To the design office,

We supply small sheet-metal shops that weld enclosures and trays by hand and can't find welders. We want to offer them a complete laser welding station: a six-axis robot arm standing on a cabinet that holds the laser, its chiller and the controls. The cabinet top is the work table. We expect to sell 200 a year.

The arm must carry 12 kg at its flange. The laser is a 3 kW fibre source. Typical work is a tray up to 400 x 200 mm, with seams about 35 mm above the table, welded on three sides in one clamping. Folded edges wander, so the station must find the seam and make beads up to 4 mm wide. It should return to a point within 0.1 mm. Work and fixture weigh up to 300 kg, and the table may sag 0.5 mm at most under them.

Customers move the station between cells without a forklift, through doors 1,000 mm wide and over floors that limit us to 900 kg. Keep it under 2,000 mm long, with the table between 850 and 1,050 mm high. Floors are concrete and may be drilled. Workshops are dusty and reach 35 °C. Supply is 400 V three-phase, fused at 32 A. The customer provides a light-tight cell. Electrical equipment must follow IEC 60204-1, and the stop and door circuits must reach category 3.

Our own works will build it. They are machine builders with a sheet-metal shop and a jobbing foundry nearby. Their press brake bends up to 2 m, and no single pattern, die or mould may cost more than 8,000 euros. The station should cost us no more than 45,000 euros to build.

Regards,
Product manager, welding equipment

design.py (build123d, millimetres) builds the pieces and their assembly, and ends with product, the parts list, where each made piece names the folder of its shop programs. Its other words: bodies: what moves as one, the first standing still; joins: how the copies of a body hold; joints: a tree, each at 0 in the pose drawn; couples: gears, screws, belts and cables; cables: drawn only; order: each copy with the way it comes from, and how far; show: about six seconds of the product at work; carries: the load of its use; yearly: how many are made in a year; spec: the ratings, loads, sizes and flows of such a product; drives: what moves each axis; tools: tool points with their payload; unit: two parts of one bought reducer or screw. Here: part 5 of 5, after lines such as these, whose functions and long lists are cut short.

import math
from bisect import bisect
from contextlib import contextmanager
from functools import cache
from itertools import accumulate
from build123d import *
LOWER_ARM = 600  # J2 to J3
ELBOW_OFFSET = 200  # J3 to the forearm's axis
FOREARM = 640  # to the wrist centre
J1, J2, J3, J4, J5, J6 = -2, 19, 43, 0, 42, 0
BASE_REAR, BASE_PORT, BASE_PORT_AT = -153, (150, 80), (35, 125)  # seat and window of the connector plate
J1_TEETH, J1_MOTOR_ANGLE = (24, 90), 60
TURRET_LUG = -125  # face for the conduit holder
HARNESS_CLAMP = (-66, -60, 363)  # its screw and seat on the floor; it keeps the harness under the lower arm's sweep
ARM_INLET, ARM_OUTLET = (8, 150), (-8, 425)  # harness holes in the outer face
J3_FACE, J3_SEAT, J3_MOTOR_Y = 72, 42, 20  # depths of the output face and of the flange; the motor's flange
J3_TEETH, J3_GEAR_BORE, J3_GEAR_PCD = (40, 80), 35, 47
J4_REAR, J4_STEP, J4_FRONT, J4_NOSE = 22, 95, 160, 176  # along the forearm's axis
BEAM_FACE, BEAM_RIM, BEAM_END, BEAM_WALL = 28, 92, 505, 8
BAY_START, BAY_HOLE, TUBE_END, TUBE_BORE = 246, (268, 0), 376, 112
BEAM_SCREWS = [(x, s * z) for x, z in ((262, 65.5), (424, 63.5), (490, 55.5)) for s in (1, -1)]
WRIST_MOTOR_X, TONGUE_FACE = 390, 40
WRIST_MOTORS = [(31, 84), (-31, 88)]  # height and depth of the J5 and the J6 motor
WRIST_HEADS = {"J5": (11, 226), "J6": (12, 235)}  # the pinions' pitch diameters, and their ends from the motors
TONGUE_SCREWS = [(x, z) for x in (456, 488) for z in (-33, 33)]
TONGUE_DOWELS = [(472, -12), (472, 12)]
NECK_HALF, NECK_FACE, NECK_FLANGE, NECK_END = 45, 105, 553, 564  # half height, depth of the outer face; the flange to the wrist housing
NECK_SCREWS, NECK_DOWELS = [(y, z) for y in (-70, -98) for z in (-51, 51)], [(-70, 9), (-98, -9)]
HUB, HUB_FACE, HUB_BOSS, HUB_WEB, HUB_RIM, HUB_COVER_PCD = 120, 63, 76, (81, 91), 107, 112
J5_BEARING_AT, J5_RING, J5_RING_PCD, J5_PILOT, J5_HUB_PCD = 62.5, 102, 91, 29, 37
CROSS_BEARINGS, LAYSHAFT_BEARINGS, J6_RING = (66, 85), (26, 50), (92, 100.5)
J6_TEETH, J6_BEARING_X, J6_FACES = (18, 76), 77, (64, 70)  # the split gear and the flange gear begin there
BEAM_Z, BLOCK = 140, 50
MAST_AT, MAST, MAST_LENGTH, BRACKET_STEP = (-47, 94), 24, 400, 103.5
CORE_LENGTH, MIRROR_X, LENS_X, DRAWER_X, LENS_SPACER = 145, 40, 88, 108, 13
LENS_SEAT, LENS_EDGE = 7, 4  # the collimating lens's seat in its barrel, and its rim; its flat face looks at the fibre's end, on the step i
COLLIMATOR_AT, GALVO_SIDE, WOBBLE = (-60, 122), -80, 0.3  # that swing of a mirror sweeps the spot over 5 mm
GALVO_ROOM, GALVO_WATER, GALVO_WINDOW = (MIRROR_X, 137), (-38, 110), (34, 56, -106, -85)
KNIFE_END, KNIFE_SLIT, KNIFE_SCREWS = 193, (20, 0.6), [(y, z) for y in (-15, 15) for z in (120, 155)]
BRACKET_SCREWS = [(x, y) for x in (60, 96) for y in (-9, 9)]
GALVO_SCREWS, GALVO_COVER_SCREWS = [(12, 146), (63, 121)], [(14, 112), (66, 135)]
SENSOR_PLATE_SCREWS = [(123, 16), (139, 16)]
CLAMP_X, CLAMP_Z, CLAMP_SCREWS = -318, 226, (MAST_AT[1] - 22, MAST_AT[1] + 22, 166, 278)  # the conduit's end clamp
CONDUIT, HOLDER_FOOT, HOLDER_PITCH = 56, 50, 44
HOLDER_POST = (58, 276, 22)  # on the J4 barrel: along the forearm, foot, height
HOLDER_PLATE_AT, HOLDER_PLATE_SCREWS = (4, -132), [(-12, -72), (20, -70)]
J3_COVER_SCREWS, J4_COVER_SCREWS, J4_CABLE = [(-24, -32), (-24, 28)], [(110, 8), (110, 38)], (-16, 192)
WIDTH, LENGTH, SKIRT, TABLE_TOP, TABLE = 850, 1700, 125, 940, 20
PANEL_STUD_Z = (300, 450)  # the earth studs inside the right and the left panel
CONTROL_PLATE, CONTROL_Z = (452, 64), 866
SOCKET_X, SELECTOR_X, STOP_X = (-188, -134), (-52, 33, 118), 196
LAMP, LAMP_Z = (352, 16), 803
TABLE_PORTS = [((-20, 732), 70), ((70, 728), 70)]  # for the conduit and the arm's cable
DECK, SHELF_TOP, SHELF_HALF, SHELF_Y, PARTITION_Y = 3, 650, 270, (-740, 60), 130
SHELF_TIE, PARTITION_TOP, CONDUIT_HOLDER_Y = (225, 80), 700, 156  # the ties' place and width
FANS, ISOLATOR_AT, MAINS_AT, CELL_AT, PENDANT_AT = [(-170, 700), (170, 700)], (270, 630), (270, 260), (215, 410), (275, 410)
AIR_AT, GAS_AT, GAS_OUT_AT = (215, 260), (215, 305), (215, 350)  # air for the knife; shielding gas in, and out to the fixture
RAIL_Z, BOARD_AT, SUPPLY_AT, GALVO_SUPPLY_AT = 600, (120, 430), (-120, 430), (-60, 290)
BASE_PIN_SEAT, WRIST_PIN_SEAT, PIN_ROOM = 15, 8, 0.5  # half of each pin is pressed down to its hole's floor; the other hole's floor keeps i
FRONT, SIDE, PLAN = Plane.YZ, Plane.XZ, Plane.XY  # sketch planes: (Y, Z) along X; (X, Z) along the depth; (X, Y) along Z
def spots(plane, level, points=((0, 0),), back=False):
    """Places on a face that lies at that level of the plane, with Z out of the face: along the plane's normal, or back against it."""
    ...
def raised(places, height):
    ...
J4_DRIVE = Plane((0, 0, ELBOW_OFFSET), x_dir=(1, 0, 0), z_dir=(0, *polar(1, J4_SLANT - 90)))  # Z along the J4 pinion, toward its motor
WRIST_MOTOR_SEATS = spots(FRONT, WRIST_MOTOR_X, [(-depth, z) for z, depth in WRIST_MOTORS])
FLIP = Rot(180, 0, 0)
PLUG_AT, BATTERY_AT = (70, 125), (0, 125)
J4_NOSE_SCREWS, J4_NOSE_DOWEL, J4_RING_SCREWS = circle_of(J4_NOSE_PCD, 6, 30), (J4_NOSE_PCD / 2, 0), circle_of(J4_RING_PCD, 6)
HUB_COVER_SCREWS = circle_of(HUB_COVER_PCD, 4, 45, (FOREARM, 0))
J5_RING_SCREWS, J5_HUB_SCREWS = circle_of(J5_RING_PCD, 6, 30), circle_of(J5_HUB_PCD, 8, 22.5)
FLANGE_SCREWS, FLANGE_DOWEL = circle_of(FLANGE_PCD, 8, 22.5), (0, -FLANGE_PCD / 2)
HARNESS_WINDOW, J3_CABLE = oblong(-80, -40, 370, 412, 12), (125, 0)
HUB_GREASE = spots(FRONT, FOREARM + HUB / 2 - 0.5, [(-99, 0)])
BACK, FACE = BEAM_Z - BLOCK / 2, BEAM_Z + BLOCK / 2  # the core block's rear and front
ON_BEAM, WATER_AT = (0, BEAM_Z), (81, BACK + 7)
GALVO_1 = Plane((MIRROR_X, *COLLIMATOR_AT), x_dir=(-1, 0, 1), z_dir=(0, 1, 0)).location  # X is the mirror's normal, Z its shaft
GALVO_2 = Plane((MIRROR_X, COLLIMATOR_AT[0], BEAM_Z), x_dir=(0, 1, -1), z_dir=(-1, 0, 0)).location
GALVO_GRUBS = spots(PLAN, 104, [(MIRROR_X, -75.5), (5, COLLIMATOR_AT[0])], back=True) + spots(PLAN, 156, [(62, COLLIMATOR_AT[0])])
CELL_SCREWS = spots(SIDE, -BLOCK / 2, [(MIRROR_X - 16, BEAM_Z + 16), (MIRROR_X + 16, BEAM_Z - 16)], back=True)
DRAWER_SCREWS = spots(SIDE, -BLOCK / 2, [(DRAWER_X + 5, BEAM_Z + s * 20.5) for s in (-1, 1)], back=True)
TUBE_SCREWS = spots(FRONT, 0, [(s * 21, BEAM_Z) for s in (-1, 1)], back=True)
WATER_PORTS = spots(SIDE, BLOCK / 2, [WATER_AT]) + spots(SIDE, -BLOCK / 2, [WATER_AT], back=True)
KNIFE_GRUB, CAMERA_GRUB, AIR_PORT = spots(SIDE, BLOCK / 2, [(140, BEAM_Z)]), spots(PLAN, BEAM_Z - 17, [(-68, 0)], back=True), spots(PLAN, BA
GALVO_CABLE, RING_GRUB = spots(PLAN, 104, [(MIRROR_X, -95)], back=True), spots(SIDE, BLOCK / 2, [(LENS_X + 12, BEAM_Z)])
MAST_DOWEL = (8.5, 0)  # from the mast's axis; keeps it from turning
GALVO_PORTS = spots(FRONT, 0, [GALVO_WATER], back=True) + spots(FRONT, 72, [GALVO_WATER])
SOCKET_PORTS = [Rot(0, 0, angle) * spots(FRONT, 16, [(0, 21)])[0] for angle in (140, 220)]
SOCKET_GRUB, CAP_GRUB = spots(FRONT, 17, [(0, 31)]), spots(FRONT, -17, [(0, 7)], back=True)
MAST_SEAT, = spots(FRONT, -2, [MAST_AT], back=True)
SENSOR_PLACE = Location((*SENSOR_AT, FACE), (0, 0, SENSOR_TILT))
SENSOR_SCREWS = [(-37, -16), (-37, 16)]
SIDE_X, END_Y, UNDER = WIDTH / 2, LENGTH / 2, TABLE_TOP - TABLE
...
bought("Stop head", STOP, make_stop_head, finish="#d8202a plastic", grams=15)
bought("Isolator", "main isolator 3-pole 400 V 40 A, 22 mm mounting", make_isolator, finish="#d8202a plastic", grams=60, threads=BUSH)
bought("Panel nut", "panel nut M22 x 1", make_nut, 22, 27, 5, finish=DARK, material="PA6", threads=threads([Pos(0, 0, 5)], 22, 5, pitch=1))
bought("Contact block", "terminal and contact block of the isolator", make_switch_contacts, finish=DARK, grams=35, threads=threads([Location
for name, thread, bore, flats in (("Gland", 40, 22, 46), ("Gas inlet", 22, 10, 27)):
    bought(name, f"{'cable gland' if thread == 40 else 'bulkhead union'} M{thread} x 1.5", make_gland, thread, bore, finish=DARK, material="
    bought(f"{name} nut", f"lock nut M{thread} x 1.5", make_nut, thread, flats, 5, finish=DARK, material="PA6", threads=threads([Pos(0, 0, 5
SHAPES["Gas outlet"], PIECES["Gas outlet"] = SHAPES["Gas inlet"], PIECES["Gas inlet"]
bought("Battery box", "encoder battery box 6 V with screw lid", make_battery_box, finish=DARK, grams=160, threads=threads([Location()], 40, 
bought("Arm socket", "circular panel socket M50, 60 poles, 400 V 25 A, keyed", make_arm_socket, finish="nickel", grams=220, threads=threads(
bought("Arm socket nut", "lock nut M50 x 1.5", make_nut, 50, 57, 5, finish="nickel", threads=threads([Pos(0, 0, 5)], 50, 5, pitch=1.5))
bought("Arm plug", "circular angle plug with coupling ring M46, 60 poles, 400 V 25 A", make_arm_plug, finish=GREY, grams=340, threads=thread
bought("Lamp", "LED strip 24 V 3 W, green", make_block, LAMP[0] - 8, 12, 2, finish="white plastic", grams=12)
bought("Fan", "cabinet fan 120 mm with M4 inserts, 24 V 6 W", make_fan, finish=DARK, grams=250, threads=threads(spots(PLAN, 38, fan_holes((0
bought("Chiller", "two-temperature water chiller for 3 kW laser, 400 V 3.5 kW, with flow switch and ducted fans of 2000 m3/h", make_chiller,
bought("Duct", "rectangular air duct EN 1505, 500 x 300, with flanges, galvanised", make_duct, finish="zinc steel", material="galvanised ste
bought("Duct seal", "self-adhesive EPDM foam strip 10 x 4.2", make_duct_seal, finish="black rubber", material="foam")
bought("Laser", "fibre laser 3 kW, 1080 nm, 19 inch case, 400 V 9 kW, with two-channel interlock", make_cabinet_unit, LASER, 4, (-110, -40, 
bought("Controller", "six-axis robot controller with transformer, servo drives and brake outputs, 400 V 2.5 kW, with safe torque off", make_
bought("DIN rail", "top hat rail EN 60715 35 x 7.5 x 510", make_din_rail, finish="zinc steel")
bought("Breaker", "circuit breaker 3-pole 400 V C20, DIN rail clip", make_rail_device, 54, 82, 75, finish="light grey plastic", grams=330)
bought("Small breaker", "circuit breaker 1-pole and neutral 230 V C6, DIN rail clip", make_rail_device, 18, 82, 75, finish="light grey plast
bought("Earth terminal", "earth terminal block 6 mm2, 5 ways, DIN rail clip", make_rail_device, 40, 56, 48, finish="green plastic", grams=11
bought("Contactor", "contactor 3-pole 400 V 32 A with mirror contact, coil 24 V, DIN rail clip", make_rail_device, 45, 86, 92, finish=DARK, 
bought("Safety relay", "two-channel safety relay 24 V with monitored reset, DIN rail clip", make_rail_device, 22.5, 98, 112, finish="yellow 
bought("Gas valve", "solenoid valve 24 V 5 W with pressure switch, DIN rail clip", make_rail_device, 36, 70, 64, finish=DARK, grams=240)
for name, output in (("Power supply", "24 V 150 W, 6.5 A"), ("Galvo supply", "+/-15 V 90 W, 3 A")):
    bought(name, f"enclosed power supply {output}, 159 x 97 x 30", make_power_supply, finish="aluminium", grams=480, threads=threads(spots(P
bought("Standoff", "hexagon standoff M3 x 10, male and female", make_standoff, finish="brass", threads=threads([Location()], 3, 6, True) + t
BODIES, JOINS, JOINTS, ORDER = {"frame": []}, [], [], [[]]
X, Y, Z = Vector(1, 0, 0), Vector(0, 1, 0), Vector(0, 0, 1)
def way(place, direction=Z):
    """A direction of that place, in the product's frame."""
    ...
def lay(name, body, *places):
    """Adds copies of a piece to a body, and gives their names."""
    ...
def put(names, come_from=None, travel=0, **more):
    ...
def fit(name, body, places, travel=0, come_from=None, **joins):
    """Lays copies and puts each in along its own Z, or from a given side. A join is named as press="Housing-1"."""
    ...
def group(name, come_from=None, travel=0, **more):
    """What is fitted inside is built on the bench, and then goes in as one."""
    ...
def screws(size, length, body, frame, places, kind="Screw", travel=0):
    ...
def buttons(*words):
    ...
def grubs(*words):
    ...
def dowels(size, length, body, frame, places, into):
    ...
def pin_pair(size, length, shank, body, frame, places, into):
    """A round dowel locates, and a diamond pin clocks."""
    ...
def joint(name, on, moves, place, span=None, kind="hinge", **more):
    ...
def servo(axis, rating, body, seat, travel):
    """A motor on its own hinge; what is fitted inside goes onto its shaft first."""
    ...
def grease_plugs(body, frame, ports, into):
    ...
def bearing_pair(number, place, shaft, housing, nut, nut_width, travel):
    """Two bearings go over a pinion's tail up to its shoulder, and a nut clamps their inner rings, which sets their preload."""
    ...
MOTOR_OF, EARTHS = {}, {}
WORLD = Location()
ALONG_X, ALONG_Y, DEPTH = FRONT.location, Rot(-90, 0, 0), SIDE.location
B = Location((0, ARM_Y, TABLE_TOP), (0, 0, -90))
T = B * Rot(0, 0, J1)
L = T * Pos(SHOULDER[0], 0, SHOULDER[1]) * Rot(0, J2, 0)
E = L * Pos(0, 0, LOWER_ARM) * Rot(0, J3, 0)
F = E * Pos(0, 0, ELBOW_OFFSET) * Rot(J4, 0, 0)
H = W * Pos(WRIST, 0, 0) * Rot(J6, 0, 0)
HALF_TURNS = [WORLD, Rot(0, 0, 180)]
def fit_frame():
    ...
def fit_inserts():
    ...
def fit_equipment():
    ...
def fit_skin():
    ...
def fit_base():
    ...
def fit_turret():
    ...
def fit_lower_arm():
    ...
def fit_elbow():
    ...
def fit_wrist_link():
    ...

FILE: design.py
def fit_wrist():
    hub = lambda depth: F * spots(SIDE, depth, [(FOREARM, 0)])[0]
    housing, back = ("forearm", fit("Wrist housing", "forearm", F)), -way(F, X)
    grease_plugs("forearm", F, HUB_GREASE, housing[1])
    fit("J5 seal", "forearm", hub(HUB_FACE), 20, -way(hub(0)), press=housing[1])
    with group("wrist link", -way(hub(0)), 60):
        fit_wrist_link()
    screws(4, 25, "forearm", hub(HUB_WEB[1]), spots(PLAN, 0, J5_HUB_SCREWS))
    for axis, seat in zip(WRIST_HEADS, WRIST_MOTOR_SEATS):
        fit("Wrist shim", "forearm", F * seat * Pos(0, 0, WRIST_PAIR + 18), 30, back)
        with group(f"{axis} pinion", back, 80):
            shaft = (f"{axis} rotor", fit(f"{axis} pinion", f"{axis} rotor", F * seat))
            bearing_pair("7200", F * seat * Pos(0, 0, WRIST_PAIR), shaft, housing, "Wrist pinion nut", 4, 170)
        fit("Wrist shim", "forearm", F * seat * Pos(0, 0, WRIST_PAIR - 1), 160, back)
    pin_pair(6, 16, WRIST_PIN_SEAT, "forearm", F, spots(FRONT, NECK_END, NECK_DOWELS, back=True), housing[1])
    neck = fit("Wrist neck", "forearm", F, 160, back)
    screws(6, 25, "forearm", F, spots(FRONT, NECK_FLANGE, NECK_SCREWS, back=True))
    for axis, seat in zip(WRIST_HEADS, WRIST_MOTOR_SEATS):
        with servo(axis, "0.2 kW", "forearm", F * seat, 60):
            fit("Coupling", f"{axis} rotor", F * seat, 35)
            grubs(3, 3, f"{axis} rotor", F * seat, COUPLING_GRUB)
    fit("J6 shim", "cross shaft", hub(J6_RING[0] - 1), 25)
    fit("J6 ring gear", "cross shaft", hub(0), 25)
    fit("Washer M5", "cross shaft", hub(J6_RING[1]), 10)
    buttons(5, 12, "cross shaft", hub(J6_RING[1] + 1), [WORLD])
    fit("Wrist cover", "forearm", hub(HUB_RIM), 20)
    buttons(3, 8, "forearm", F, spots(SIDE, HUB_RIM + 2, HUB_COVER_SCREWS))
    pin_pair(6, 16, WRIST_PIN_SEAT, "forearm", F, spots(SIDE, TONGUE_FACE, TONGUE_DOWELS, back=True), neck)
    joint("J5", "forearm", "wrist", hub(J5_BEARING_AT + 6.5) * FLIP, (-190 - J5, 190 - J5))  # with the head on, the controller keeps it from 8 to 130, since the mast meets the forearm at 0
    joint("cross shaft", "forearm", "cross shaft", hub(79))


def fit_forearm():
    dowels(5, 16, "forearm", F, spots(FRONT, J4_NOSE - 8, [J4_NOSE_DOWEL]), "J4 shaft-1")
    fit("Forearm", "forearm", F, 20, way(F, X))
    screws(6, 70, "forearm", F, spots(FRONT, 118, J4_NOSE_SCREWS, back=True))
    fit("Cable grommet", "forearm", F * spots(SIDE, 35, [BAY_HOLE])[0] * FLIP, 20, way(F, -Y), press="Forearm-1")
    with group("wrist", way(F, -Y), 90):
        fit_wrist()
    screws(6, 20, "forearm", F, spots(SIDE, TONGUE_FACE - 7, TONGUE_SCREWS, back=True))
    fit("Forearm cover", "forearm", F, 30, way(F, -Y))
    screws(4, 14, "forearm", F, spots(SIDE, BEAM_RIM + 6, BEAM_SCREWS))


def fit_optics():
    on_beam = lambda x, back=False: H * spots(FRONT, x, [ON_BEAM], back)[0]
    fit("Core block", "flange", H)
    fit("Focus lens", "flange", on_beam(LENS_X), 70)
    fit("Lens ring", "flange", on_beam(LENS_X + 4), 65)
    grubs(4, 10, "flange", H, RING_GRUB)
    with group("drawer", way(H, Y), 50):
        drawer = fit("Window drawer", "flange", H)
        fit("Window", "flange", on_beam(DRAWER_X + 2.2), 15, -way(H, X))
        fit("Window seal", "flange", on_beam(DRAWER_X - 0.5), 15, -way(H, X), press=drawer)
    screws(3, 10, "flange", H, raised(DRAWER_SCREWS, 5))
    with group("mirror", way(H, Y), 50):
        fit("Mirror cell", "flange", H)
        fit("Mirror", "flange", H * Plane((MIRROR_X - 1, 1, BEAM_Z), z_dir=(1, -1, 0)).location, 20, glue="Mirror cell-1")
    screws(3, 10, "flange", H, raised(CELL_SCREWS, 4))
    fit("Hose fitting", "flange", [H * place for place in WATER_PORTS], 10)
    with group("air knife", way(H, X), 20):
        fit("Air knife", "flange", H)
        fit("Knife plate", "flange", H, 10, way(H, X))
        buttons(3, 10, "flange", H, spots(FRONT, KNIFE_END + 5, KNIFE_SCREWS))
        fit("Hose fitting", "flange", H * AIR_PORT[0], 10)
    grubs(4, 10, "flange", H, KNIFE_GRUB)
    fit("Camera tube", "flange", H, 20, -way(H, X))
    screws(3, 12, "flange", H, raised(TUBE_SCREWS, 6))
    fit("Camera", "flange", on_beam(-75, True), 20)
    grubs(4, 6, "flange", H, CAMERA_GRUB)
    with group("galvo block", way(H, -Y), 20):
        fit("Galvo block", "flange", H)
        fit("Galvo O-ring", "flange", H * spots(SIDE, BLOCK / 2 + 0.35, [GALVO_ROOM], back=True)[0], 10)
        fit("Hose fitting", "flange", [H * place for place in GALVO_PORTS], 10)
    screws(4, 45, "flange", H, spots(SIDE, 62, GALVO_SCREWS))
    for n, place in enumerate((GALVO_1, GALVO_2), 1):
        put(lay("Galvo body", "flange", H * place) + lay("Galvo mirror", f"mirror {n}", H * place), -way(H * place), 50)
        joint(f"wobble {n}", "flange", f"mirror {n}", H * place * Pos(0, 0, -20), (-WOBBLE, WOBBLE))
    barrel = H * spots(FRONT, 0, [COLLIMATOR_AT], back=True)[0]
    with group("collimator", way(barrel), 20):
        fit("Collimator barrel", "flange", barrel)
        flat = barrel * Pos(0, 0, LENS_SEAT + LENS_EDGE)
        fit("Collimating lens", "flange", flat * FLIP, 40, way(barrel))
        fit("Lens spacer", "flange", flat, 40)
        fit("Lens washer", "flange", flat * Pos(0, 0, LENS_SPACER), 20)
        fit("Fibre socket", "flange", H * SOCKET_SEAT, 20)
        fit("Hose fitting", "flange", [H * SOCKET_SEAT * place for place in SOCKET_PORTS], 10)
        grubs(4, 6, "flange", barrel, SOCKET_GRUB)
    grubs(4, 6, "flange", H, [GALVO_GRUBS[0] * Pos(0, 0, -1), GALVO_GRUBS[1], GALVO_GRUBS[2] * Pos(0, 0, 1)])
    fit("Galvo cap", "flange", H * CAP_SEAT, 20)
    grubs(4, 6, "flange", H * CAP_SEAT, CAP_GRUB)
    fit("Galvo cover", "flange", H, 35, way(H, -Y))
    screws(3, 30, "flange", H, spots(SIDE, 104, GALVO_COVER_SCREWS))
    fit("Grommet", "flange", H * GALVO_CABLE[0] * Pos(0, 0, -3), 10, press="Galvo cover-1")
    fit("Galvo window", "flange", H, 10, glue="Galvo cover-1")
    with group("seam sensor", way(H), 80):
        fit("Seam sensor", "flange", H * SENSOR_PLACE)
        fit("Sensor plate", "flange", H, 10)
        screws(4, 12, "flange", H * SENSOR_PLACE, spots(PLAN, 5, SENSOR_SCREWS))
    screws(4, 10, "flange", H, spots(PLAN, FACE + 5, SENSOR_PLATE_SCREWS))


def fit_head():
    fit("Head bracket", "flange", H, 20, way(H, X))
    screws(4, 20, "flange", FLANGE, spots(PLAN, 13, FLANGE_SCREWS), travel=130)
    dowels(4, 12, "flange", H * MAST_SEAT, spots(PLAN, -6, [MAST_DOWEL]), "Head bracket-1")
    fit("Mast", "flange", H * MAST_SEAT, 20)
    screws(8, 25, "flange", H, spots(FRONT, 13, [MAST_AT]))
    with group("head", way(H), 120):
        fit_optics()
    screws(5, 16, "flange", H, spots(PLAN, BACK - 9, BRACKET_SCREWS, back=True), travel=180)
    clamp = H * Pos(CLAMP_X, MAST_AT[0], 0)
    fit("Conduit clamp", "flange", clamp, 30, way(clamp, Y), clamp="Mast-1")
    fit("Conduit end", "flange", clamp * spots(FRONT, 0, [(0, CLAMP_Z)])[0], 50, -way(clamp, Y))
    fit("Conduit clamp", "flange", clamp * HALF_TURNS[1], 50, -way(clamp, Y), clamp="Mast-1")
    for turn in HALF_TURNS:
        screws(5, 20, "flange", clamp * turn, spots(SIDE, -9.5, [(12, z) for z in CLAMP_SCREWS], back=True))


CAP_SEAT, = spots(FRONT, 72, [(COLLIMATOR_AT[0], BEAM_Z)])

SOCKET_SEAT, = spots(FRONT, -37, [COLLIMATOR_AT], back=True)
FLANGE = H * ALONG_X * Rot(0, 0, -90)
TURRET_HOLDER_SEAT = Plane((TURRET_LUG, 3, 351), x_dir=(0, 0, 1), z_dir=(-1, 0, 0)).location
PLATE_HOLDER_SEAT = Plane((HOLDER_PLATE_AT[0], J3_MOTOR_Y + 6, HOLDER_PLATE_AT[1]), x_dir=(1, 0, 0), z_dir=(0, 1, 0)).location
POST_HOLDER_SEAT = Pos(HOLDER_POST[0], -2, sum(HOLDER_POST[1:]))

for stage in (fit_frame, fit_inserts, fit_equipment, fit_skin, fit_base, fit_turret, fit_lower_arm, fit_elbow, fit_forearm, fit_head):
    stage()


def copies(name):
    make, *sizes = SHAPES[name]
    shape = make(*sizes)
    return [place * shape for place in PLACES[name]]


if __name__ == "__main__":
    assembly = Compound(children=[
        *copies("Upright"),  # Upright
        *copies("Top rail"),  # Top rail
        *copies("Rail strap"),  # Rail strap
        *copies("Bottom rail"),  # Bottom rail
        *copies("Cross rail"),  # Cross rail
        *copies("Arm beam"),  # Arm beam
        *copies("Foot plate"),  # Foot plate
        *copies("Castor plate"),  # Castor plate
        *copies("Castor fork"),  # Castor fork
        *copies("Castor wheel"),  # Castor wheel
        *copies("Screw M8x12"),  # Screw M8x12
        *copies("Levelling foot"),  # Levelling foot
        *copies("Foot nut"),  # Foot nut
        *copies("Earth stud"),  # Earth stud
        *copies("Ring terminal"),  # Ring terminal
        *copies("Earth lock washer"),  # Earth lock washer
        *copies("Earth nut"),  # Earth nut
        *copies("Rivet nut M5"),  # Rivet nut M5
        *copies("Rivet nut M6"),  # Rivet nut M6
        *copies("Rivet nut M10"),  # Rivet nut M10
        *copies("Floor"),  # Floor
        *copies("Clinch nut M6"),  # Clinch nut M6
        *copies("Screw M6x20"),  # Screw M6x20
        *copies("Chiller"),  # Chiller
        *copies("Screw M6x12"),  # Screw M6x12
        *copies("Shelf"),  # Shelf
        *copies("Duct"),  # Duct
        *copies("Duct seal"),  # Duct seal
        *copies("Screw M5x12"),  # Screw M5x12
        *copies("Laser"),  # Laser
        *copies("Partition"),  # Partition
        *copies("Clinch nut M5"),  # Clinch nut M5
        *copies("Partition grommet"),  # Partition grommet
        *copies("DIN rail"),  # DIN rail
        *copies("Button screw M5x8"),  # Button screw M5x8
        *copies("Small breaker"),  # Small breaker
        *copies("Breaker"),  # Breaker
        *copies("Contactor"),  # Contactor
        *copies("Safety relay"),  # Safety relay
        *copies("Earth terminal"),  # Earth terminal
        *copies("Gas valve"),  # Gas valve
        *copies("Power supply"),  # Power supply
        *copies("Galvo supply"),  # Galvo supply
        *copies("Screw M3x6"),  # Screw M3x6
        *copies("Standoff"),  # Standoff
        *copies("Interlock board"),  # Interlock board
        *copies("Shelf tie"),  # Shelf tie
        *copies("Conduit holder"),  # Conduit holder
        *copies("Screw M6x16"),  # Screw M6x16
        *copies("Controller"),  # Controller
        *copies("Corner cover"),  # Corner cover
        *copies("Button screw M5x16"),  # Button screw M5x16
        *copies("Rear panel"),  # Rear panel
        *copies("Fan"),  # Fan
        *copies("Button screw M4x12"),  # Button screw M4x12
        *copies("Isolator"),  # Isolator
        *copies("Contact block"),  # Contact block
        *copies("Gland"),  # Gland
        *copies("Gland nut"),  # Gland nut
        *copies("Gas inlet"),  # Gas inlet
        *copies("Gas inlet nut"),  # Gas inlet nut
        *copies("Gas outlet"),  # Gas outlet
        *copies("Cell socket"),  # Cell socket
        *copies("Panel nut"),  # Panel nut
        *copies("Pendant socket"),  # Pendant socket
        *copies("Front band"),  # Front band
        *copies("Fascia"),  # Fascia
        *copies("Lamp strip"),  # Lamp strip
        *copies("Lamp"),  # Lamp
        *copies("Control plate"),  # Control plate
        *copies("Data socket"),  # Data socket
        *copies("Selector"),  # Selector
        *copies("Selector knob"),  # Selector knob
        *copies("Stop button"),  # Stop button
        *copies("Stop head"),  # Stop head
        *copies("Door"),  # Door
        *copies("Latch case"),  # Latch case
        *copies("Latch spindle"),  # Latch spindle
        *copies("Latch bracket"),  # Latch bracket
        *copies("Button screw M4x10"),  # Button screw M4x10
        *copies("Latch cam"),  # Latch cam
        *copies("Button screw M4x8"),  # Button screw M4x8
        *copies("Pivot washer"),  # Pivot washer
        *copies("Pivot sleeve"),  # Pivot sleeve
        *copies("Button screw M5x10"),  # Button screw M5x10
        *copies("Keeper"),  # Keeper
        *copies("Screw M5x16"),  # Screw M5x16
        *copies("Bottom band"),  # Bottom band
        *copies("Stud"),  # Stud
        *copies("Top band"),  # Top band
        *copies("Side panel"),  # Side panel
        *copies("Lock"),  # Lock
        *copies("Lock plug"),  # Lock plug
        *copies("Lock nut"),  # Lock nut
        *copies("Lock cam"),  # Lock cam
        *copies("Vent panel"),  # Vent panel
        *copies("Table"),  # Table
        *copies("Countersunk screw M10x40"),  # Countersunk screw M10x40
        *copies("Conduit grommet"),  # Conduit grommet
        *copies("Table grommet"),  # Table grommet
        *copies("Adapter plate"),  # Adapter plate
        *copies("Dowel 10x30"),  # Dowel 10x30
        *copies("Diamond pin 10x30"),  # Diamond pin 10x30
        *copies("Base"),  # Base
        *copies("Screw M16x30"),  # Screw M16x30
        *copies("Screw M12x30"),  # Screw M12x30
        *copies("Connector plate"),  # Connector plate
        *copies("Arm socket"),  # Arm socket
        *copies("Arm socket nut"),  # Arm socket nut
        *copies("Battery box"),  # Battery box
        *copies("Arm plug"),  # Arm plug
        *copies("Dowel 16x50"),  # Dowel 16x50
        *copies("J1 reducer case"),  # J1 reducer case
        *copies("J1 reducer output"),  # J1 reducer output
        *copies("J1 reducer input"),  # J1 reducer input
        *copies("Screw M8x35"),  # Screw M8x35
        *copies("J1 gear"),  # J1 gear
        *copies("Screw M5x20"),  # Screw M5x20
        *copies("J1 seal"),  # J1 seal
        *copies("J1 O-ring"),  # J1 O-ring
        *copies("Diamond pin 8x20"),  # Diamond pin 8x20
        *copies("Grease plug"),  # Grease plug
        *copies("Turret"),  # Turret
        *copies("Cable tube"),  # Cable tube
        *copies("Tube grommet"),  # Tube grommet
        *copies("Screw M10x60"),  # Screw M10x60
        *copies("Cable clamp"),  # Cable clamp
        *copies("J1 motor O-ring"),  # J1 motor O-ring
        *copies("Motor 1.5 kW"),  # Motor 1.5 kW
        *copies("Rotor 1.5 kW"),  # Rotor 1.5 kW
        *copies("J1 pinion"),  # J1 pinion
        *copies("Set screw M5x6"),  # Set screw M5x6
        *copies("Screw M8x20"),  # Screw M8x20
        *copies("J2 reducer case"),  # J2 reducer case
        *copies("J2 reducer output"),  # J2 reducer output
        *copies("J2 reducer input"),  # J2 reducer input
        *copies("J2 O-ring"),  # J2 O-ring
        *copies("Dowel 12x28"),  # Dowel 12x28
        *copies("Screw M8x30"),  # Screw M8x30
        *copies("Motor 2 kW"),  # Motor 2 kW
        *copies("Rotor 2 kW"),  # Rotor 2 kW
        *copies("Turret cover"),  # Turret cover
        *copies("Lower arm"),  # Lower arm
        *copies("Screw M10x40"),  # Screw M10x40
        *copies("Shoulder cover"),  # Shoulder cover
        *copies("Arm grommet"),  # Arm grommet
        *copies("Elbow housing"),  # Elbow housing
        *copies("J3 reducer case"),  # J3 reducer case
        *copies("J3 reducer output"),  # J3 reducer output
        *copies("J3 reducer input"),  # J3 reducer input
        *copies("J3 O-ring"),  # J3 O-ring
        *copies("J3 gear"),  # J3 gear
        *copies("Screw M4x20"),  # Screw M4x20
        *copies("J3 seal"),  # J3 seal
        *copies("Dowel 10x20"),  # Dowel 10x20
        *copies("J3 tube"),  # J3 tube
        *copies("Motor 0.75 kW"),  # Motor 0.75 kW
        *copies("Rotor 0.75 kW"),  # Rotor 0.75 kW
        *copies("J3 pinion"),  # J3 pinion
        *copies("J3 motor cover"),  # J3 motor cover
        *copies("Screw M4x30"),  # Screw M4x30
        *copies("J3 grommet"),  # J3 grommet
        *copies("Holder plate"),  # Holder plate
        *copies("Screw M6x14"),  # Screw M6x14
        *copies("J4 shaft"),  # J4 shaft
        *copies("Ring gear shim"),  # Ring gear shim
        *copies("J4 ring gear"),  # J4 ring gear
        *copies("Bearing 6816 inner"),  # Bearing 6816 inner
        *copies("Bearing 6816 outer"),  # Bearing 6816 outer
        *copies("J4 cap"),  # J4 cap
        *copies("J4 cap shim"),  # J4 cap shim
        *copies("J4 seal"),  # J4 seal
        *copies("J4 shim"),  # J4 shim
        *copies("J4 pinion"),  # J4 pinion
        *copies("Bearing 7005 inner"),  # Bearing 7005 inner
        *copies("Bearing 7005 outer"),  # Bearing 7005 outer
        *copies("J4 pinion nut"),  # J4 pinion nut
        *copies("J4 spacer"),  # J4 spacer
        *copies("Motor 0.4 kW"),  # Motor 0.4 kW
        *copies("Rotor 0.4 kW"),  # Rotor 0.4 kW
        *copies("Screw M4x16"),  # Screw M4x16
        *copies("J4 motor cover"),  # J4 motor cover
        *copies("J4 grommet"),  # J4 grommet
        *copies("Holder post"),  # Holder post
        *copies("Screw M6x40"),  # Screw M6x40
        *copies("Elbow cover"),  # Elbow cover
        *copies("Elbow grommet"),  # Elbow grommet
        *copies("Dowel 5x16"),  # Dowel 5x16
        *copies("Forearm"),  # Forearm
        *copies("Screw M6x70"),  # Screw M6x70
        *copies("Cable grommet"),  # Cable grommet
        *copies("Wrist housing"),  # Wrist housing
        *copies("J5 seal"),  # J5 seal
        *copies("Wrist link"),  # Wrist link
        *copies("Mitre shim"),  # Mitre shim
        *copies("Layshaft"),  # Layshaft
        *copies("Bearing 6901 inner"),  # Bearing 6901 inner
        *copies("Bearing 6901 outer"),  # Bearing 6901 outer
        *copies("Spacer"),  # Spacer
        *copies("Mitre gear"),  # Mitre gear
        *copies("Spring pin"),  # Spring pin
        *copies("J6 seal"),  # J6 seal
        *copies("J6 bearing outer"),  # J6 bearing outer
        *copies("J6 bearing inner"),  # J6 bearing inner
        *copies("Flange gear"),  # Flange gear
        *copies("Split gear"),  # Split gear
        *copies("Tool flange"),  # Tool flange
        *copies("J5 outer shim"),  # J5 outer shim
        *copies("J5 hub"),  # J5 hub
        *copies("Cross shaft"),  # Cross shaft
        *copies("Cross shaft spacer"),  # Cross shaft spacer
        *copies("J5 bearing outer"),  # J5 bearing outer
        *copies("J5 bearing inner"),  # J5 bearing inner
        *copies("J5 ring gear"),  # J5 ring gear
        *copies("J5 shim"),  # J5 shim
        *copies("Screw M4x25"),  # Screw M4x25
        *copies("Wrist shim"),  # Wrist shim
        *copies("J5 pinion"),  # J5 pinion
        *copies("Bearing 7200 inner"),  # Bearing 7200 inner
        *copies("Bearing 7200 outer"),  # Bearing 7200 outer
        *copies("Wrist pinion nut"),  # Wrist pinion nut
        *copies("J6 pinion"),  # J6 pinion
        *copies("Dowel 6x16"),  # Dowel 6x16
        *copies("Diamond pin 6x16"),  # Diamond pin 6x16
        *copies("Wrist neck"),  # Wrist neck
        *copies("Screw M6x25"),  # Screw M6x25
        *copies("Motor 0.2 kW"),  # Motor 0.2 kW
        *copies("Rotor 0.2 kW"),  # Rotor 0.2 kW
        *copies("Coupling"),  # Coupling
        *copies("Set screw M3x3"),  # Set screw M3x3
        *copies("J6 shim"),  # J6 shim
        *copies("J6 ring gear"),  # J6 ring gear
        *copies("Washer M5"),  # Washer M5
        *copies("Button screw M5x12"),  # Button screw M5x12
        *copies("Wrist cover"),  # Wrist cover
        *copies("Button screw M3x8"),  # Button screw M3x8
        *copies("Forearm cover"),  # Forearm cover
        *copies("Screw M4x14"),  # Screw M4x14
        *copies("Dowel 4x12"),  # Dowel 4x12
        *copies("Head bracket"),  # Head bracket
        *copies("Mast"),  # Mast
        *copies("Screw M8x25"),  # Screw M8x25
        *copies("Core block"),  # Core block
        *copies("Focus lens"),  # Focus lens
        *copies("Lens ring"),  # Lens ring
        *copies("Set screw M4x10"),  # Set screw M4x10
        *copies("Window drawer"),  # Window drawer
        *copies("Window"),  # Window
        *copies("Window seal"),  # Window seal
        *copies("Screw M3x10"),  # Screw M3x10
        *copies("Mirror cell"),  # Mirror cell
        *copies("Mirror"),  # Mirror
        *copies("Hose fitting"),  # Hose fitting
        *copies("Air knife"),  # Air knife
        *copies("Knife plate"),  # Knife plate
        *copies("Button screw M3x10"),  # Button screw M3x10
        *copies("Camera tube"),  # Camera tube
        *copies("Screw M3x12"),  # Screw M3x12
        *copies("Camera"),  # Camera
        *copies("Set screw M4x6"),  # Set screw M4x6
        *copies("Galvo block"),  # Galvo block
        *copies("Galvo O-ring"),  # Galvo O-ring
        *copies("Screw M4x45"),  # Screw M4x45
        *copies("Galvo body"),  # Galvo body
        *copies("Galvo mirror"),  # Galvo mirror
        *copies("Collimator barrel"),  # Collimator barrel
        *copies("Collimating lens"),  # Collimating lens
        *copies("Lens spacer"),  # Lens spacer
        *copies("Lens washer"),  # Lens washer
        *copies("Fibre socket"),  # Fibre socket
        *copies("Galvo cap"),  # Galvo cap
        *copies("Galvo cover"),  # Galvo cover
        *copies("Screw M3x30"),  # Screw M3x30
        *copies("Grommet"),  # Grommet
        *copies("Galvo window"),  # Galvo window
        *copies("Seam sensor"),  # Seam sensor
        *copies("Sensor plate"),  # Sensor plate
        *copies("Screw M4x12"),  # Screw M4x12
        *copies("Screw M4x10"),  # Screw M4x10
        *copies("Conduit clamp"),  # Conduit clamp
        *copies("Conduit end"),  # Conduit end
    ])


# ======== Cables and hoses ========


def cable(diameter, finish, *runs):
    """Runs are (body, frame, points...). A point may be followed by its direction; else the cable passes it smoothly."""
    marks = [(body, (frame * Pos(p[:3])).position, way(frame, Vector(p[3:]).normalized()) if p[3:] else None) for body, frame, *points in runs for p in points]
    legs = [(b[1] - a[1]).normalized() for a, b in zip(marks, marks[1:])]
    smooth = [(a + b).normalized() for a, b in zip(legs[:1] + legs, legs + legs[-1:])]
    return {"d": diameter, "finish": finish, "through": [[body, xyz(at), xyz(given or passing)] for (body, at, given), passing in zip(marks, smooth)]}


def inside(diameter, finish, *points):
    return cable(diameter, finish, ("frame", WORLD, *points))


RUBBER, WIRE, FIBRE, HOSE, EARTH = "black rubber", "grey plastic", "black plastic", "blue plastic", "green plastic"
(CONDUIT_PORT, _), (CABLE_PORT, _) = TABLE_PORTS
CONDUIT_Z, RAIL_Y = PARTITION_TOP + HOLDER_FOOT, PARTITION_Y + 40
ELBOW_FORK, OUT_OF_CONDUIT, HEAD_FORK = (0, J3_MOTOR_Y + 6, 0, 0, 1, 0), (CLAMP_X + 30, MAST_AT[0], CLAMP_Z, 1, 0, 0), (-150, -84, 100, 1, -0.1, -0.4)


def into_conduit(x=0, z=0):
    return x, PARTITION_Y - 10, CONDUIT_Z + z, 0, 1, 0


def to_wrist(z):
    return cable(7, RUBBER, ("elbow", E, ELBOW_FORK, (0, 54, 28, 0, 0, 1), (-30, 42, 104), (-36, 14, 168), (24, 0, ELBOW_OFFSET + z / 7, 1, 0, 0)),
                 ("forearm", F, (176, 0, z / 7, 1, 0, 0), (236, 2, z / 7, 1, 0, 0), (266, -31, z / 6, 0.15, -1, 0), (296, -62, z * 0.75, 1, 0, z / 50)))


def on_head(diameter, *points):
    return cable(diameter, RUBBER, ("flange", H, *points))


def behind_head(diameter, *points):
    return on_head(diameter, HEAD_FORK, (-70, -84, 78), (0, -80, 88, 1, 0, 0), *points)


def from_fascia(x, *points):
    """From the back of a panel device along the right side, under the table."""
    return inside(4, WIRE, (x, 37 - END_Y, CONTROL_Z, 0, 1, 0), (x + 60, -740, 845), (250, -690, 826), (256, -100, 812), *points)


def terminal(u, v):
    """The mouth of a terminal on the interlock board, entered from outside the board."""
    return BOARD_AT[0] + u, PARTITION_Y + 20, BOARD_AT[1] + v, *((-u, 0, 0) if abs(u) > 40 else (0, 0, -v))


def bond(name, *points):
    """An earth wire from a panel's stud to its own stud on the frame, with slack to open or lift off the panel."""
    return cable(4, EARTH, (*EARTHS[name], (26, 0, 3, 1, 0, 0)), ("frame", WORLD, *points), (*EARTHS[f"frame to {name}"], (26, 0, 3, -1, 0, 0)))


def outward(point):
    return *point[:3], *(-c for c in point[3:])


def mouth(place, inward=False):
    """Where a hose ends in a push-in fitting."""
    return *(place * Pos(0, 0, 13)).position, *way(place) * (-1 if inward else 1)


def jumper(diameter, finish, start, end, z, y=RAIL_Y):
    """A short lead between the terminals of two devices on the rail, above it or below."""
    up = math.copysign(1, z - RAIL_Z)
    rise = max(abs(end - start) / 2, 3.5 * diameter) if abs(end - start) < 80 else 40
    return inside(diameter, finish, (start, y, z, 0, 0, up), ((start + end) / 2, y, z + up * rise, end - start, 0, 0), (end, y, z, 0, 0, -up))


def to_controller(x, z=388):
    """Down behind the controller into one of its sockets."""
    return (x + 4, 796, z + 62, 0, 0, -1), (x, 742, z, 0, -1, 0)


def to_laser(x, z):
    return x, -8, z, 0, -1, 0


SOCKET_IN, SOCKET_OUT = (SOCKET_SEAT * port for port in SOCKET_PORTS)
ARM_CABLES = [
    cable(CONDUIT, DARK, ("frame", WORLD, into_conduit(), (0, 172, CONDUIT_Z, 0, 1, 0), (176, 348, 730, 1, 0, -0.1), (366, 540, 700, 0, 1, -0.08), (176, CONDUIT_PORT[1], 690, -1, 0, 0), (*CONDUIT_PORT, 886, 0, 0, 1),
                          (*CONDUIT_PORT, TABLE_TOP + 120, 0, 0, 1)), ("turret", T, (TURRET_LUG - HOLDER_FOOT, 3, 351, 0, 0, 1), (-165, 6, 500)), ("lower arm", L, (-258, 16, 70), (-177, 40, 259)),
          ("elbow", E, (HOLDER_PLATE_AT[0], J3_MOTOR_Y + 6 + HOLDER_FOOT, HOLDER_PLATE_AT[1], -1, 0, 0), (-150, 20, -110), (-198, -15, 10), (-185, 0, 154), (-140, 0, 260),
           (HOLDER_POST[0], -2, sum(HOLDER_POST[1:]) + HOLDER_FOOT, 1, 0, 0.1), (206, 0, 430), (353, 0, 523), (495, 0, 587)), ("flange", H, (CLAMP_X - 40, MAST_AT[0], CLAMP_Z, 1, 0, 0), OUT_OF_CONDUIT)),
    cable(22, RUBBER, ("frame", WORLD, (35, 742, 388, 0, 1, 0), (56, 812, 462, 0, 0, 1), (70, 796, 720, 0, 0, 1), (*CABLE_PORT, 870, 0, 0, 1)), ("frame", B, (BASE_REAR - 57, PLUG_AT[0], PLUG_AT[1] - 44, 0, 0, 1))),
    cable(22, RUBBER, ("frame", B, (BASE_REAR + 14, *PLUG_AT, 1, 0, 0), (-35, 25, 145), (0, 0, 225, 0, 0, 1)), ("turret", T, (0, 0, 372, 0, 0, 1))),
    cable(4, WIRE, ("frame", B, (-143, *BATTERY_AT, 1, 0, 0), (-80, 14, 130), (-35, 25, 145), (0, 0, 225, 0, 0, 1)), ("turret", T, (0, 0, 372, 0, 0, 1))),
    cable(9, RUBBER, ("turret", T, (0, 0, 372, 0, 0, 1), (10, 4, 440), (44, 10, 494), (80, 54, 504, 0, 1, 0))),
    cable(9, RUBBER, ("turret", T, (0, 0, 372, 0, 0, 1), (20, 8, 440), (70, 8, 520), (120, 40, 530), (178, 125, 517), (191, 170, 470, 0, 0, -1))),
    cable(14, RUBBER, ("turret", T, (0, 0, 372, 0, 0, 1), (0, 0, 424, 0, 0, 1), (-35, 25, 467, -0.8, 0.6, 0), (-68, 48, 424, 0, 0, -1), (-62, 2, 380, 0.2, -1, -0.05),
                       (HARNESS_CLAMP[0] + 16, HARNESS_CLAMP[1], HARNESS_CLAMP[2] + 11, 0, -1, 0), (10, -126, 358, 1, 0, -0.2), (100, -128, 342), (200, -127, 338), (256, -127, 410)),
          ("lower arm", L, (66, -128, 50), (24, -134, 104), (ARM_INLET[0], -108, ARM_INLET[1], -0.1, 1, 1), (0, -80, 220, 0, 0, 1), (-6, -78, 365, 0, 0, 1), (ARM_OUTLET[0], -107, ARM_OUTLET[1], 0, -1, 0.9),
           (-4, -168, LOWER_ARM - 56, 0, 0, 1), (0, -112, LOWER_ARM, 0, 1, 0)), ("elbow", E, ELBOW_FORK)),
    cable(7, RUBBER, ("elbow", E, ELBOW_FORK, (15, 100, 0, 0, 1, 0), (-10, *J3_CABLE, -1, 0, 0), (-51, *J3_CABLE, -1, 0, 0))),
    cable(7, RUBBER, ("elbow", E, ELBOW_FORK, (-5, 76, 24, 0, 1, 0.55)), ("elbow", E * J4_DRIVE.location, (22, *J4_CABLE, 1, 0, 0), (54, *J4_CABLE, 1, 0, 0))),
    *(to_wrist(z) for z, _ in WRIST_MOTORS),
    on_head(7, (CLAMP_X - 40, MAST_AT[0], CLAMP_Z - 7, 1, 0, 0), (-226.5, -53.5, 170.5, 1, -0.11, -0.85), (-95, *COLLIMATOR_AT, 1, 0, 0)),  # fibre, with its interlock wires; its bends have a radius of 200
    on_head(15, OUT_OF_CONDUIT, (-240, -62, 204), (-188, -78, 132), HEAD_FORK),  # sleeve
    on_head(4, HEAD_FORK, (-112, -80, 130), (-100, -30, 150, 0, 1, 0)),  # camera
    behind_head(4, (20, -90, 84), (MIRROR_X, -95, 101, 0, 0, 1), (MIRROR_X, -95, 111, 0, 0, 1)),  # galvanometers
    behind_head(4, (90, -70, 96), (123, -62, 120), (108, -60, BEAM_Z, -1, 0, 0), (86, -60, BEAM_Z, -1, 0, 0)),
    behind_head(5, (100, -86, 98), (157, -109, 135, 1, -0.1, 0.4)),  # seam sensor
    on_head(6, HEAD_FORK, (-84, -104, 84, 1, 0, 0), mouth(SOCKET_IN, True)),  # water: through the fibre's plug, the galvo block and the core block, and back
    on_head(6, mouth(SOCKET_OUT), (-58, -86, 178, 0, 0.64, 0.77), (-56, -44, 176, 0.05, 0.5, -0.85), (-52, -37, 140, 0.05, 0, -1), (-22, *GALVO_WATER, 1, 0, 0), mouth(GALVO_PORTS[0], True)),
    on_head(6, mouth(GALVO_PORTS[1]), (130, -8, 102, 0, 1, 0), (104, 60, 112, -1, 0, 0.3), mouth(WATER_PORTS[1], True)),
    behind_head(6, (66, -70, 94), (81, -58, 108), mouth(WATER_PORTS[0], True)),
    behind_head(6, (140, -44, 74), mouth(AIR_PORT[0], True)),  # air to the knife
]
CABINET_CABLES = [
    inside(22, RUBBER, (MAINS_AT[0], 1020, 11, 0, -1, 0), (MAINS_AT[0], 930, 120, 0, 0, 1), (MAINS_AT[0], 852, MAINS_AT[1], 0, -1, 0), (MAINS_AT[0], 810, MAINS_AT[1], 0, -1, 0), (275, 710, 380, 0, 0, 1), (ISOLATOR_AT[0], 787, ISOLATOR_AT[1], 0, 1, 0)),
    inside(14, RUBBER, (ISOLATOR_AT[0], 787, ISOLATOR_AT[1] + 10, 0, -1, 0), (246, 500, 570), (120, 320, 636), (-100, 270, 690), (-186, RAIL_Y + 12, 641, 0, -1, -1)),
    inside(12, RUBBER, (-186, RAIL_Y, 559, 0, 0, -1), (-215, 200, 420), (-200, 132, 290, 0, -1, 0), (-150, -58, 403, 0, -1, 0)),  # chiller
    *(jumper(6, WIRE, -186, x, 641, RAIL_Y + 6) for x in (-224, -244)),
    jumper(8, RUBBER, -186, -132, 641, RAIL_Y - 14), jumper(8, RUBBER, -132, -84, 557), jumper(8, RUBBER, -84, -32, 641, RAIL_Y - 14), jumper(8, RUBBER, -32, 24, 641, RAIL_Y),  # both contactors in series
    inside(14, RUBBER, (-32, RAIL_Y + 10, 559, 0, 0, -1), (-44, 228, 511, 0, 1, 0), (-60, 278, 580, 0, 0, 1), (-75, 200, 728, 0, -1, 0.2), to_laser(-75, 725)),
    inside(10, RUBBER, (24, RAIL_Y + 10, 559, 0, 0, -1), (10, 230, 516, 0, 1, 0), (-40, 390, 610), (-170, 730, 604), *to_controller(-190)),  # drives
    inside(6, WIRE, (-244, RAIL_Y, 559, 0, 0, -1), (-190, 186, 500), (-80, 176, 492), (-49, 147, 470, 0, -1, -1)),  # 24 V supply
    inside(6, WIRE, (-244, RAIL_Y + 10, 559, 0, 0, -1), (-180, 200, 470), (-40, 200, 350), (11, 147, 320, 0, -1, 0)),  # galvanometers' supply
    inside(8, WIRE, (11, 147, 270, 0, 1, 0), (-30, 290, 400), (-100, 316, 640), (-106, 230, 752), (-88, 104, 772, 0, -1, 0), (-48, 62, 772, 1, 0, 0), into_conduit(0, 18)),  # its output, to the head
    inside(6, WIRE, (-224, RAIL_Y + 10, 559, 0, 0, -1), (-224, 220, 524, 0, 1, 0), (-200, 390, 606), (-156, 740, 604), *to_controller(-150, 433)),  # logic supplies
    inside(6, WIRE, (-224, RAIL_Y, 559, 0, 0, -1), (-236, 205, 520, 0, 1, 0), (-230, 250, 600, 0, 0, 1), (-170, 180, 750), to_laser(-110, 770)),
    inside(8, WIRE, outward(to_controller(-80, 433)[1]), (-76, 796, 495, 0, 0, 1), (-84, 730, 616), (-100, 330, 700), (-56, 110, 775), to_laser(-40, 770)),  # beam control
    inside(5, WIRE, (-49, 147, 430, 0, 1, 0), (0, 175, 436, 1, 0, 0), terminal(-48, 12.5)),
    inside(5, WIRE, (-49, 147, 450, 0, 1, 0), (20, 196, 480), (66, RAIL_Y, 551, 0, 0, 1)), jumper(4, WIRE, 66, 92, 551, RAIL_Y + 20),  # the safety relays' 24 V
    *(jumper(4, WIRE, 66, x, 646, RAIL_Y + y) for x in (-132, -84) for y in (26, 34)),  # each contactor's coil and mirror contact
    from_fascia(STOP_X, (150, 160, 740), (66, RAIL_Y + 16, 649, 0, 0, -1)),

    *(inside(6, WIRE, (CELL_AT[0], 791, CELL_AT[1], 0, -1, 0), (228, 700, 470), (226, 400, 600), (150, 250, 680), (x, RAIL_Y + 46, 649, 0, 0, -1)) for x in (66, 92)),  # the cell's stop, door and reset
    *(inside(6, WIRE, (x, RAIL_Y + 40, 551, 0, 0, -1), (x, 250, 522, 0, 1, 0), (40, 390, 604), (4, 740, 604), *to_controller(0, 433)) for x in (66, 92)),  # safe inputs
    inside(5, WIRE, (92, RAIL_Y + 24, 649, 0, 0, 1), (84, 170, 730, 0, -1, 0.6), to_laser(40, 770)),  # laser's interlock
    inside(8, WIRE, (PENDANT_AT[0], 791, PENDANT_AT[1], 0, -1, 0), (240, 756, 440), (150, 780, 480), (100, 790, 455), (70, 742, 433, 0, -1, 0)),
    inside(5, EARTH, (MAINS_AT[0], 810, MAINS_AT[1], 0, -1, 0), (262, 600, 340), (236, 300, 600), (160, 200, 670), (138, RAIL_Y - 16, 628, 0, 0, -1)),
    cable(5, EARTH, ("frame", WORLD, (138, RAIL_Y - 16, 572, 0, 0, -1), (180, 200, 520), (300, 180, 420), (350, 60, 260)), (*EARTHS["frame to terminal"], (26, 0, 3, -1, 0, 0))),
    bond("door", (296, -815, 340), (262, -790, 270), (290, -770, 225), (325, -730, 230), (345, -700, 215)),
    bond("fascia", (-244, -826, 832), (-232, -790, 802), (-248, -790, 776)),
    bond("rear", (318, 800, 284), (326, 740, 256), (352, 650, 222)),
    *(bond(name, (s * 400, 310, z + 30), (s * 370, 290, z - 40), (s * 366, 270, 214)) for name, s, z in zip(("right", "left"), (1, -1), PANEL_STUD_Z)),
    from_fascia(SELECTOR_X[1], (246, 210, 720), (246, 200, 480), (190, 165, 362), terminal(27.5, -33)),
    *(from_fascia(x, (266, 200, 730), (250, 330, 620), (220, 620, 610), (190, 764, 580), *to_controller(110)) for x in (*SOCKET_X, SELECTOR_X[0], SELECTOR_X[2])),
    inside(4, WIRE, (-75, -58, 403, 0, 1, 0), (80, 40, 330), (185, 132, 300, 0, 1, 0), (110, 200, 320), (36, 168, 385), terminal(-48, -12.5)),  # flow switch
    inside(4, WIRE, (176, RAIL_Y + 6, 565, 0, 0, -1), (168, 200, 430), (128, 176, 352), terminal(-27.5, -33)), jumper(4, WIRE, 176, 216, 565, RAIL_Y - 10),  # both pressure switches
    inside(4, WIRE, outward(terminal(48, -12.5)), (250, 186, 480), (250, 200, 720), (160, 110, 800), (-100, 70, 810), (-150, 30, 745), to_laser(-150, 725)),  # laser's enable
    inside(4, WIRE, (170, -846, LAMP_Z, 0, 1, 0), (245, -720, 812), (250, -100, 812), (254, 206, 720), (244, 190, 500), terminal(48, 12.5)),
    *(inside(4, WIRE, (-40, 742, 388, 0, 1, 0), (-30, 790, 450, 0, 0, 1), (20, 740, 610), (x - 30, 280, 650), (x - 4, 200, 672), (x, RAIL_Y - 10, 635, 0, 0, -1)) for x in (176, 216)),  # valves' coils
    inside(10, RUBBER, (-115, 742, 388, 0, 1, 0), (-112, 796, 460, 0, 0, 1), (-112, 720, 630), (-116, 300, 730), (-92, 100, 760, 0, -1, 0), (-52, 60, 760, 1, 0, 0), into_conduit(-12, 10)),  # head's supply and signals
    *(inside(4, WIRE, (x, 792, z - 60, 0, -0.3, -1), (x, 700, 610), (60, 300, 590), (-49, 147, 400, 0, -1, 0)) for x, z in FANS),
    inside(7, FIBRE, (0, -8, 725, 0, 1, 0), into_conduit(0, -16)),
    *(inside(12, HOSE, (x, -58, 403, 0, 1, 0), (x, 104, 560, 0, 0, 1), (x, 100, 660), to_laser(x, 725)) for x in (75, 150)),
    *(inside(6, HOSE, (x / 3, -58, 403, 0, 1, 0), (x, 96, 540, 0, 0, 1), (x, 80, 700, 0, 0, 1), into_conduit(x, -6)) for x in (-18, 18)),  # water to and from the head; it stays on the wet side
    *(inside(6, HOSE, (at[0], 818, at[1], 0, -1, 0), (235, 600, at[1] + 40), (x + 20, 260, 480), (x, RAIL_Y, 565, 0, 0, 1)) for at, x in ((AIR_AT, 176), (GAS_AT, 216))),
    inside(6, HOSE, (176, RAIL_Y + 14, 635, 0, 0.3, 1), (130, 170, 740), (50, 70, 760, -1, 0, 0), into_conduit(12, 10)),
    inside(6, HOSE, (216, RAIL_Y + 14, 635, 0, 0.5, 1), (236, 290, 620), (246, 600, 420), (GAS_OUT_AT[0], 818, GAS_OUT_AT[1], 0, 1, 0)),
]


APPROACH, RETREAT = (-24, 4, -7, 22, 4, -50), (23, 1, -5, -23, 5, 10)
SEAMS = [[(-23.4, 10.9, -5.4, 25.6, -3.2, -50), (-20.6, 18.4, -18.3, 24.2, 1.2, -47), (-18.4, 26.5, -32.7, 22.7, 6.5, -43)],
         [(-9, 30, -43.2, -4.3, 19, -10), (-1.7, 28.3, -40.3, -1.4, 17.9, -3), (5.7, 28.3, -40.3, 1.4, 17.9, 3), (13, 30, -43.2, 4.3, 19, 10)],
         [(18.8, 24.5, -31.5, -23.7, 6.5, 10), (20.2, 16.1, -17.3, -25.5, 1.5, 10), (22, 8.3, -4.6, -27.2, -2.5, 10)]]


def move(pose, seconds, wobble=0):
    return {"move": {**{f"J{n}": angle for n, angle in enumerate(pose, 1)}, "wobble 1": wobble, "wobble 2": -wobble}, "seconds": seconds, **({"steady": True} if wobble else {})}


def weld(seam):
    return [move(seam[0], 0.4), *(move(pose, 0.45, WOBBLE * (-1) ** k) for k, pose in enumerate(seam[1:]))]


product = {
    "name": "Six-axis laser welding station",
    "yearly": 200,
    "pieces": PIECES,
    "bodies": BODIES,
    "joins": JOINS,
    "joints": JOINTS,
    # J5 also turns the mitre gear round the cross shaft, so J6's motor follows J5 as well as J6; a couple has one drive
    "couples": [{"follows": follows, "drive": drive, "ratio": ratio, "between": [f"{a}-1", f"{b}-1"], **({"unit": True} if "bought" in PIECES[a] else {})} for follows, drive, ratio, a, b in (
        ("J1 input", "J1", 32.54, "J1 reducer input", "J1 reducer output"),
        ("J1 rotor", "J1 input", J1_TEETH[1] / J1_TEETH[0], "J1 pinion", "J1 gear"),
        ("J2 rotor", "J2", -121, "J2 reducer input", "J2 reducer output"),
        ("J3 input", "J3", 57, "J3 reducer input", "J3 reducer output"),
        ("J3 rotor", "J3 input", -J3_TEETH[1] / J3_TEETH[0], "J3 pinion", "J3 gear"),
        ("J4 rotor", "J4", 65, "J4 pinion", "J4 ring gear"),
        ("J5 rotor", "J5", 60, "J5 pinion", "J5 ring gear"),
        ("layshaft", "J6", -J6_TEETH[1] / J6_TEETH[0], "Layshaft", "Flange gear"),
        ("cross shaft", "layshaft", -1, "Cross shaft", "Mitre gear"),
        ("J6 rotor", "cross shaft", 9.6, "J6 pinion", "J6 ring gear"))],
    # Rated and peak are the least of what the motor gives through its gearing and what the gearing bears. J6's are those of the mitre pair.
    # J6 at full speed, with J5 at its own, takes 4940 of its motor's 5000 rpm.
    "drives": [{"joint": axis, "by": MOTOR_OF[axis], "rated": rated, "peak": peak, "speed": speed, "brake": True, **({"with": "J5"} if axis == "J6" else {})} for axis, rated, peak, speed in (
        ("J1", 490, 1225, 230), ("J2", 600, 1500, 225), ("J3", 225, 460, 230), ("J4", 50, 140, 430), ("J5", 24, 68, 430), ("J6", 15, 30, 630))]
    + [{"joint": f"wobble {n}", "by": [f"Galvo body-{n}", f"Galvo mirror-{n}"], "rated": 0.01, "peak": 0.04, "speed": 2000, "brake": False} for n in (1, 2)],
    "tools": [{"on": "Tool flange-1", "at": xyz(H.position), "payload_kg": 12}],
    "carries": [{"on": ["Table-1"], "newtons": 3000}],  # work and fixture
    # 400 V 3-phase with neutral and earth, fused 32 A: gland, 22 mm cable, isolator. One breaker feeds the chiller (3.5 kW, 6 A, 12 mm cable). Two contactors in series feed the
    #   breakers of the laser (9 kW, 14 A, 14 mm cable) and of the drives (2.5 kW, 10 mm cable). Ahead of the contactors, one small breaker feeds the 24 V and the galvanometers' supply, and the other
    #   the 230 V logic supplies of controller and laser (2 A, 6 mm cables), so that neither shuts down at a stop.
    # Earth goes from the gland to the terminal block, on with each unit's cable and the arm's, and to the frame; door, fascia, side panels and rear panel each have a wire to the frame.
    # DC link in the controller, behind its 400 to 200 V transformer: six drives, 40 A peak for J2, 30 A for J1, 15 A for J3, 9 A for J4, 5 A for J5 and J6. The 22 mm arm cable carries for each motor
    #   three phases and earth, two brake cores (24 V, 0.6 A at most, one output each) and a shielded encoder quad (5 V, 0.1 A; 6 V from the battery box when off).
    #   It plugs into the base. The harness rises through J1 and branches: 9 mm to J1 and to J2, 14 mm up the lower arm and through J3, and from there
    #   7 mm to J3, to J4, and through J4 to J5 and to J6.
    # 24 V, 6.5 A from the power supply, which limits its own current: two safety relays and contactor coils (0.7 A), interlock board with the lamp (0.16 A, fused), two fans (0.25 A each).
    # Stop, category 3: both channels of the fascia's button (4 mm cable), and of the cell's and the pendant's, go to the first safety relay. It drops both contactors, takes the drives' torque off
    #   by the controller's safe input, and can't be reset unless both mirror contacts have closed. Drives and laser lose power, and the brakes close.
    # Door, category 3: the beam is of class 4, so the station runs only inside a light-tight cell. Both channels of its door go to the second safety relay, which opens the laser's two-channel
    #   interlock (5 mm) and the controller's safeguard input (6 mm); the mains stay on. With the mode selector on teach, the pendant's enabling switch (8 mm) lets the arm move at
    #   250 mm/s with the door open, while the laser stays locked.
    # Both relays reset only when a button outside the cell is pressed and let go; it comes in by the cell socket. The power selector only switches the controller on.
    # Beam control (8 mm cable) joins controller and laser: 24 V gate and modulation, 0 to 10 V power set-point, and ready, emission and fault in return.
    # The interlock board chains the chiller's flow switch, both pressure switches and the laser selector, and closes the laser's enable and the lamp (4 mm cables).
    # From the controller: 24 V for the air and the shielding gas valve (0.2 A each), and by the conduit 24 V for camera (0.13 A) and seam sensor (0.35 A) and the galvanometers' set-points.
    # +/-15 V, 3 A from the galvanometers' supply, which limits its own current: by an 8 mm cable and the conduit to their two drivers (1.5 A each).
    "cables": ARM_CABLES + CABINET_CABLES,
    "order": ORDER[0],
    "show": [move(APPROACH, 0.8), {"light": True, "seconds": 0.1}, *(step for seam in SEAMS for step in weld(seam)), {"light": False, "seconds": 0.1}, move(RETREAT, 0.3), move([0] * 6, 0.8)],
    # J2's peak torque would lift two feet by 0.4 kN each, so they are anchored: the site marks their holes, rolls the cabinet aside to set four M10 drop-in anchors, and bolts the feet down with a spanner.
    # The chiller blows its 9.5 kW out through duct and left panel (0.09 m2, 15 K warmer at 0.53 m3/s). It draws from the cabinet, which floor, door and rear panel open by 0.19 m2.
    # Water runs in hoses from the chiller to the laser, and by the conduit through the head. Air goes by valve and conduit to the knife, and shielding gas by its own valve to the fixture's nozzles.
    "spec": {"grams": 706000, "volts": 400, "watts": 15000,
             "flows": [*({"of": "water", "bar": 4, "bore": 2.5, **{end: xyz((H * port).position) for end, port in zip(("in", "out"), raised(ports, 14))}} for ports in (WATER_PORTS, GALVO_PORTS, (SOCKET_IN, SOCKET_OUT))),
                       {"of": "air", "bar": 4, "bore": KNIFE_SLIT[1] - 0.1, "in": xyz((H * raised(AIR_PORT, 14)[0]).position), "out": xyz((H * Pos(KNIFE_END - 4, 0, BEAM_Z + 17)).position)}]},
}
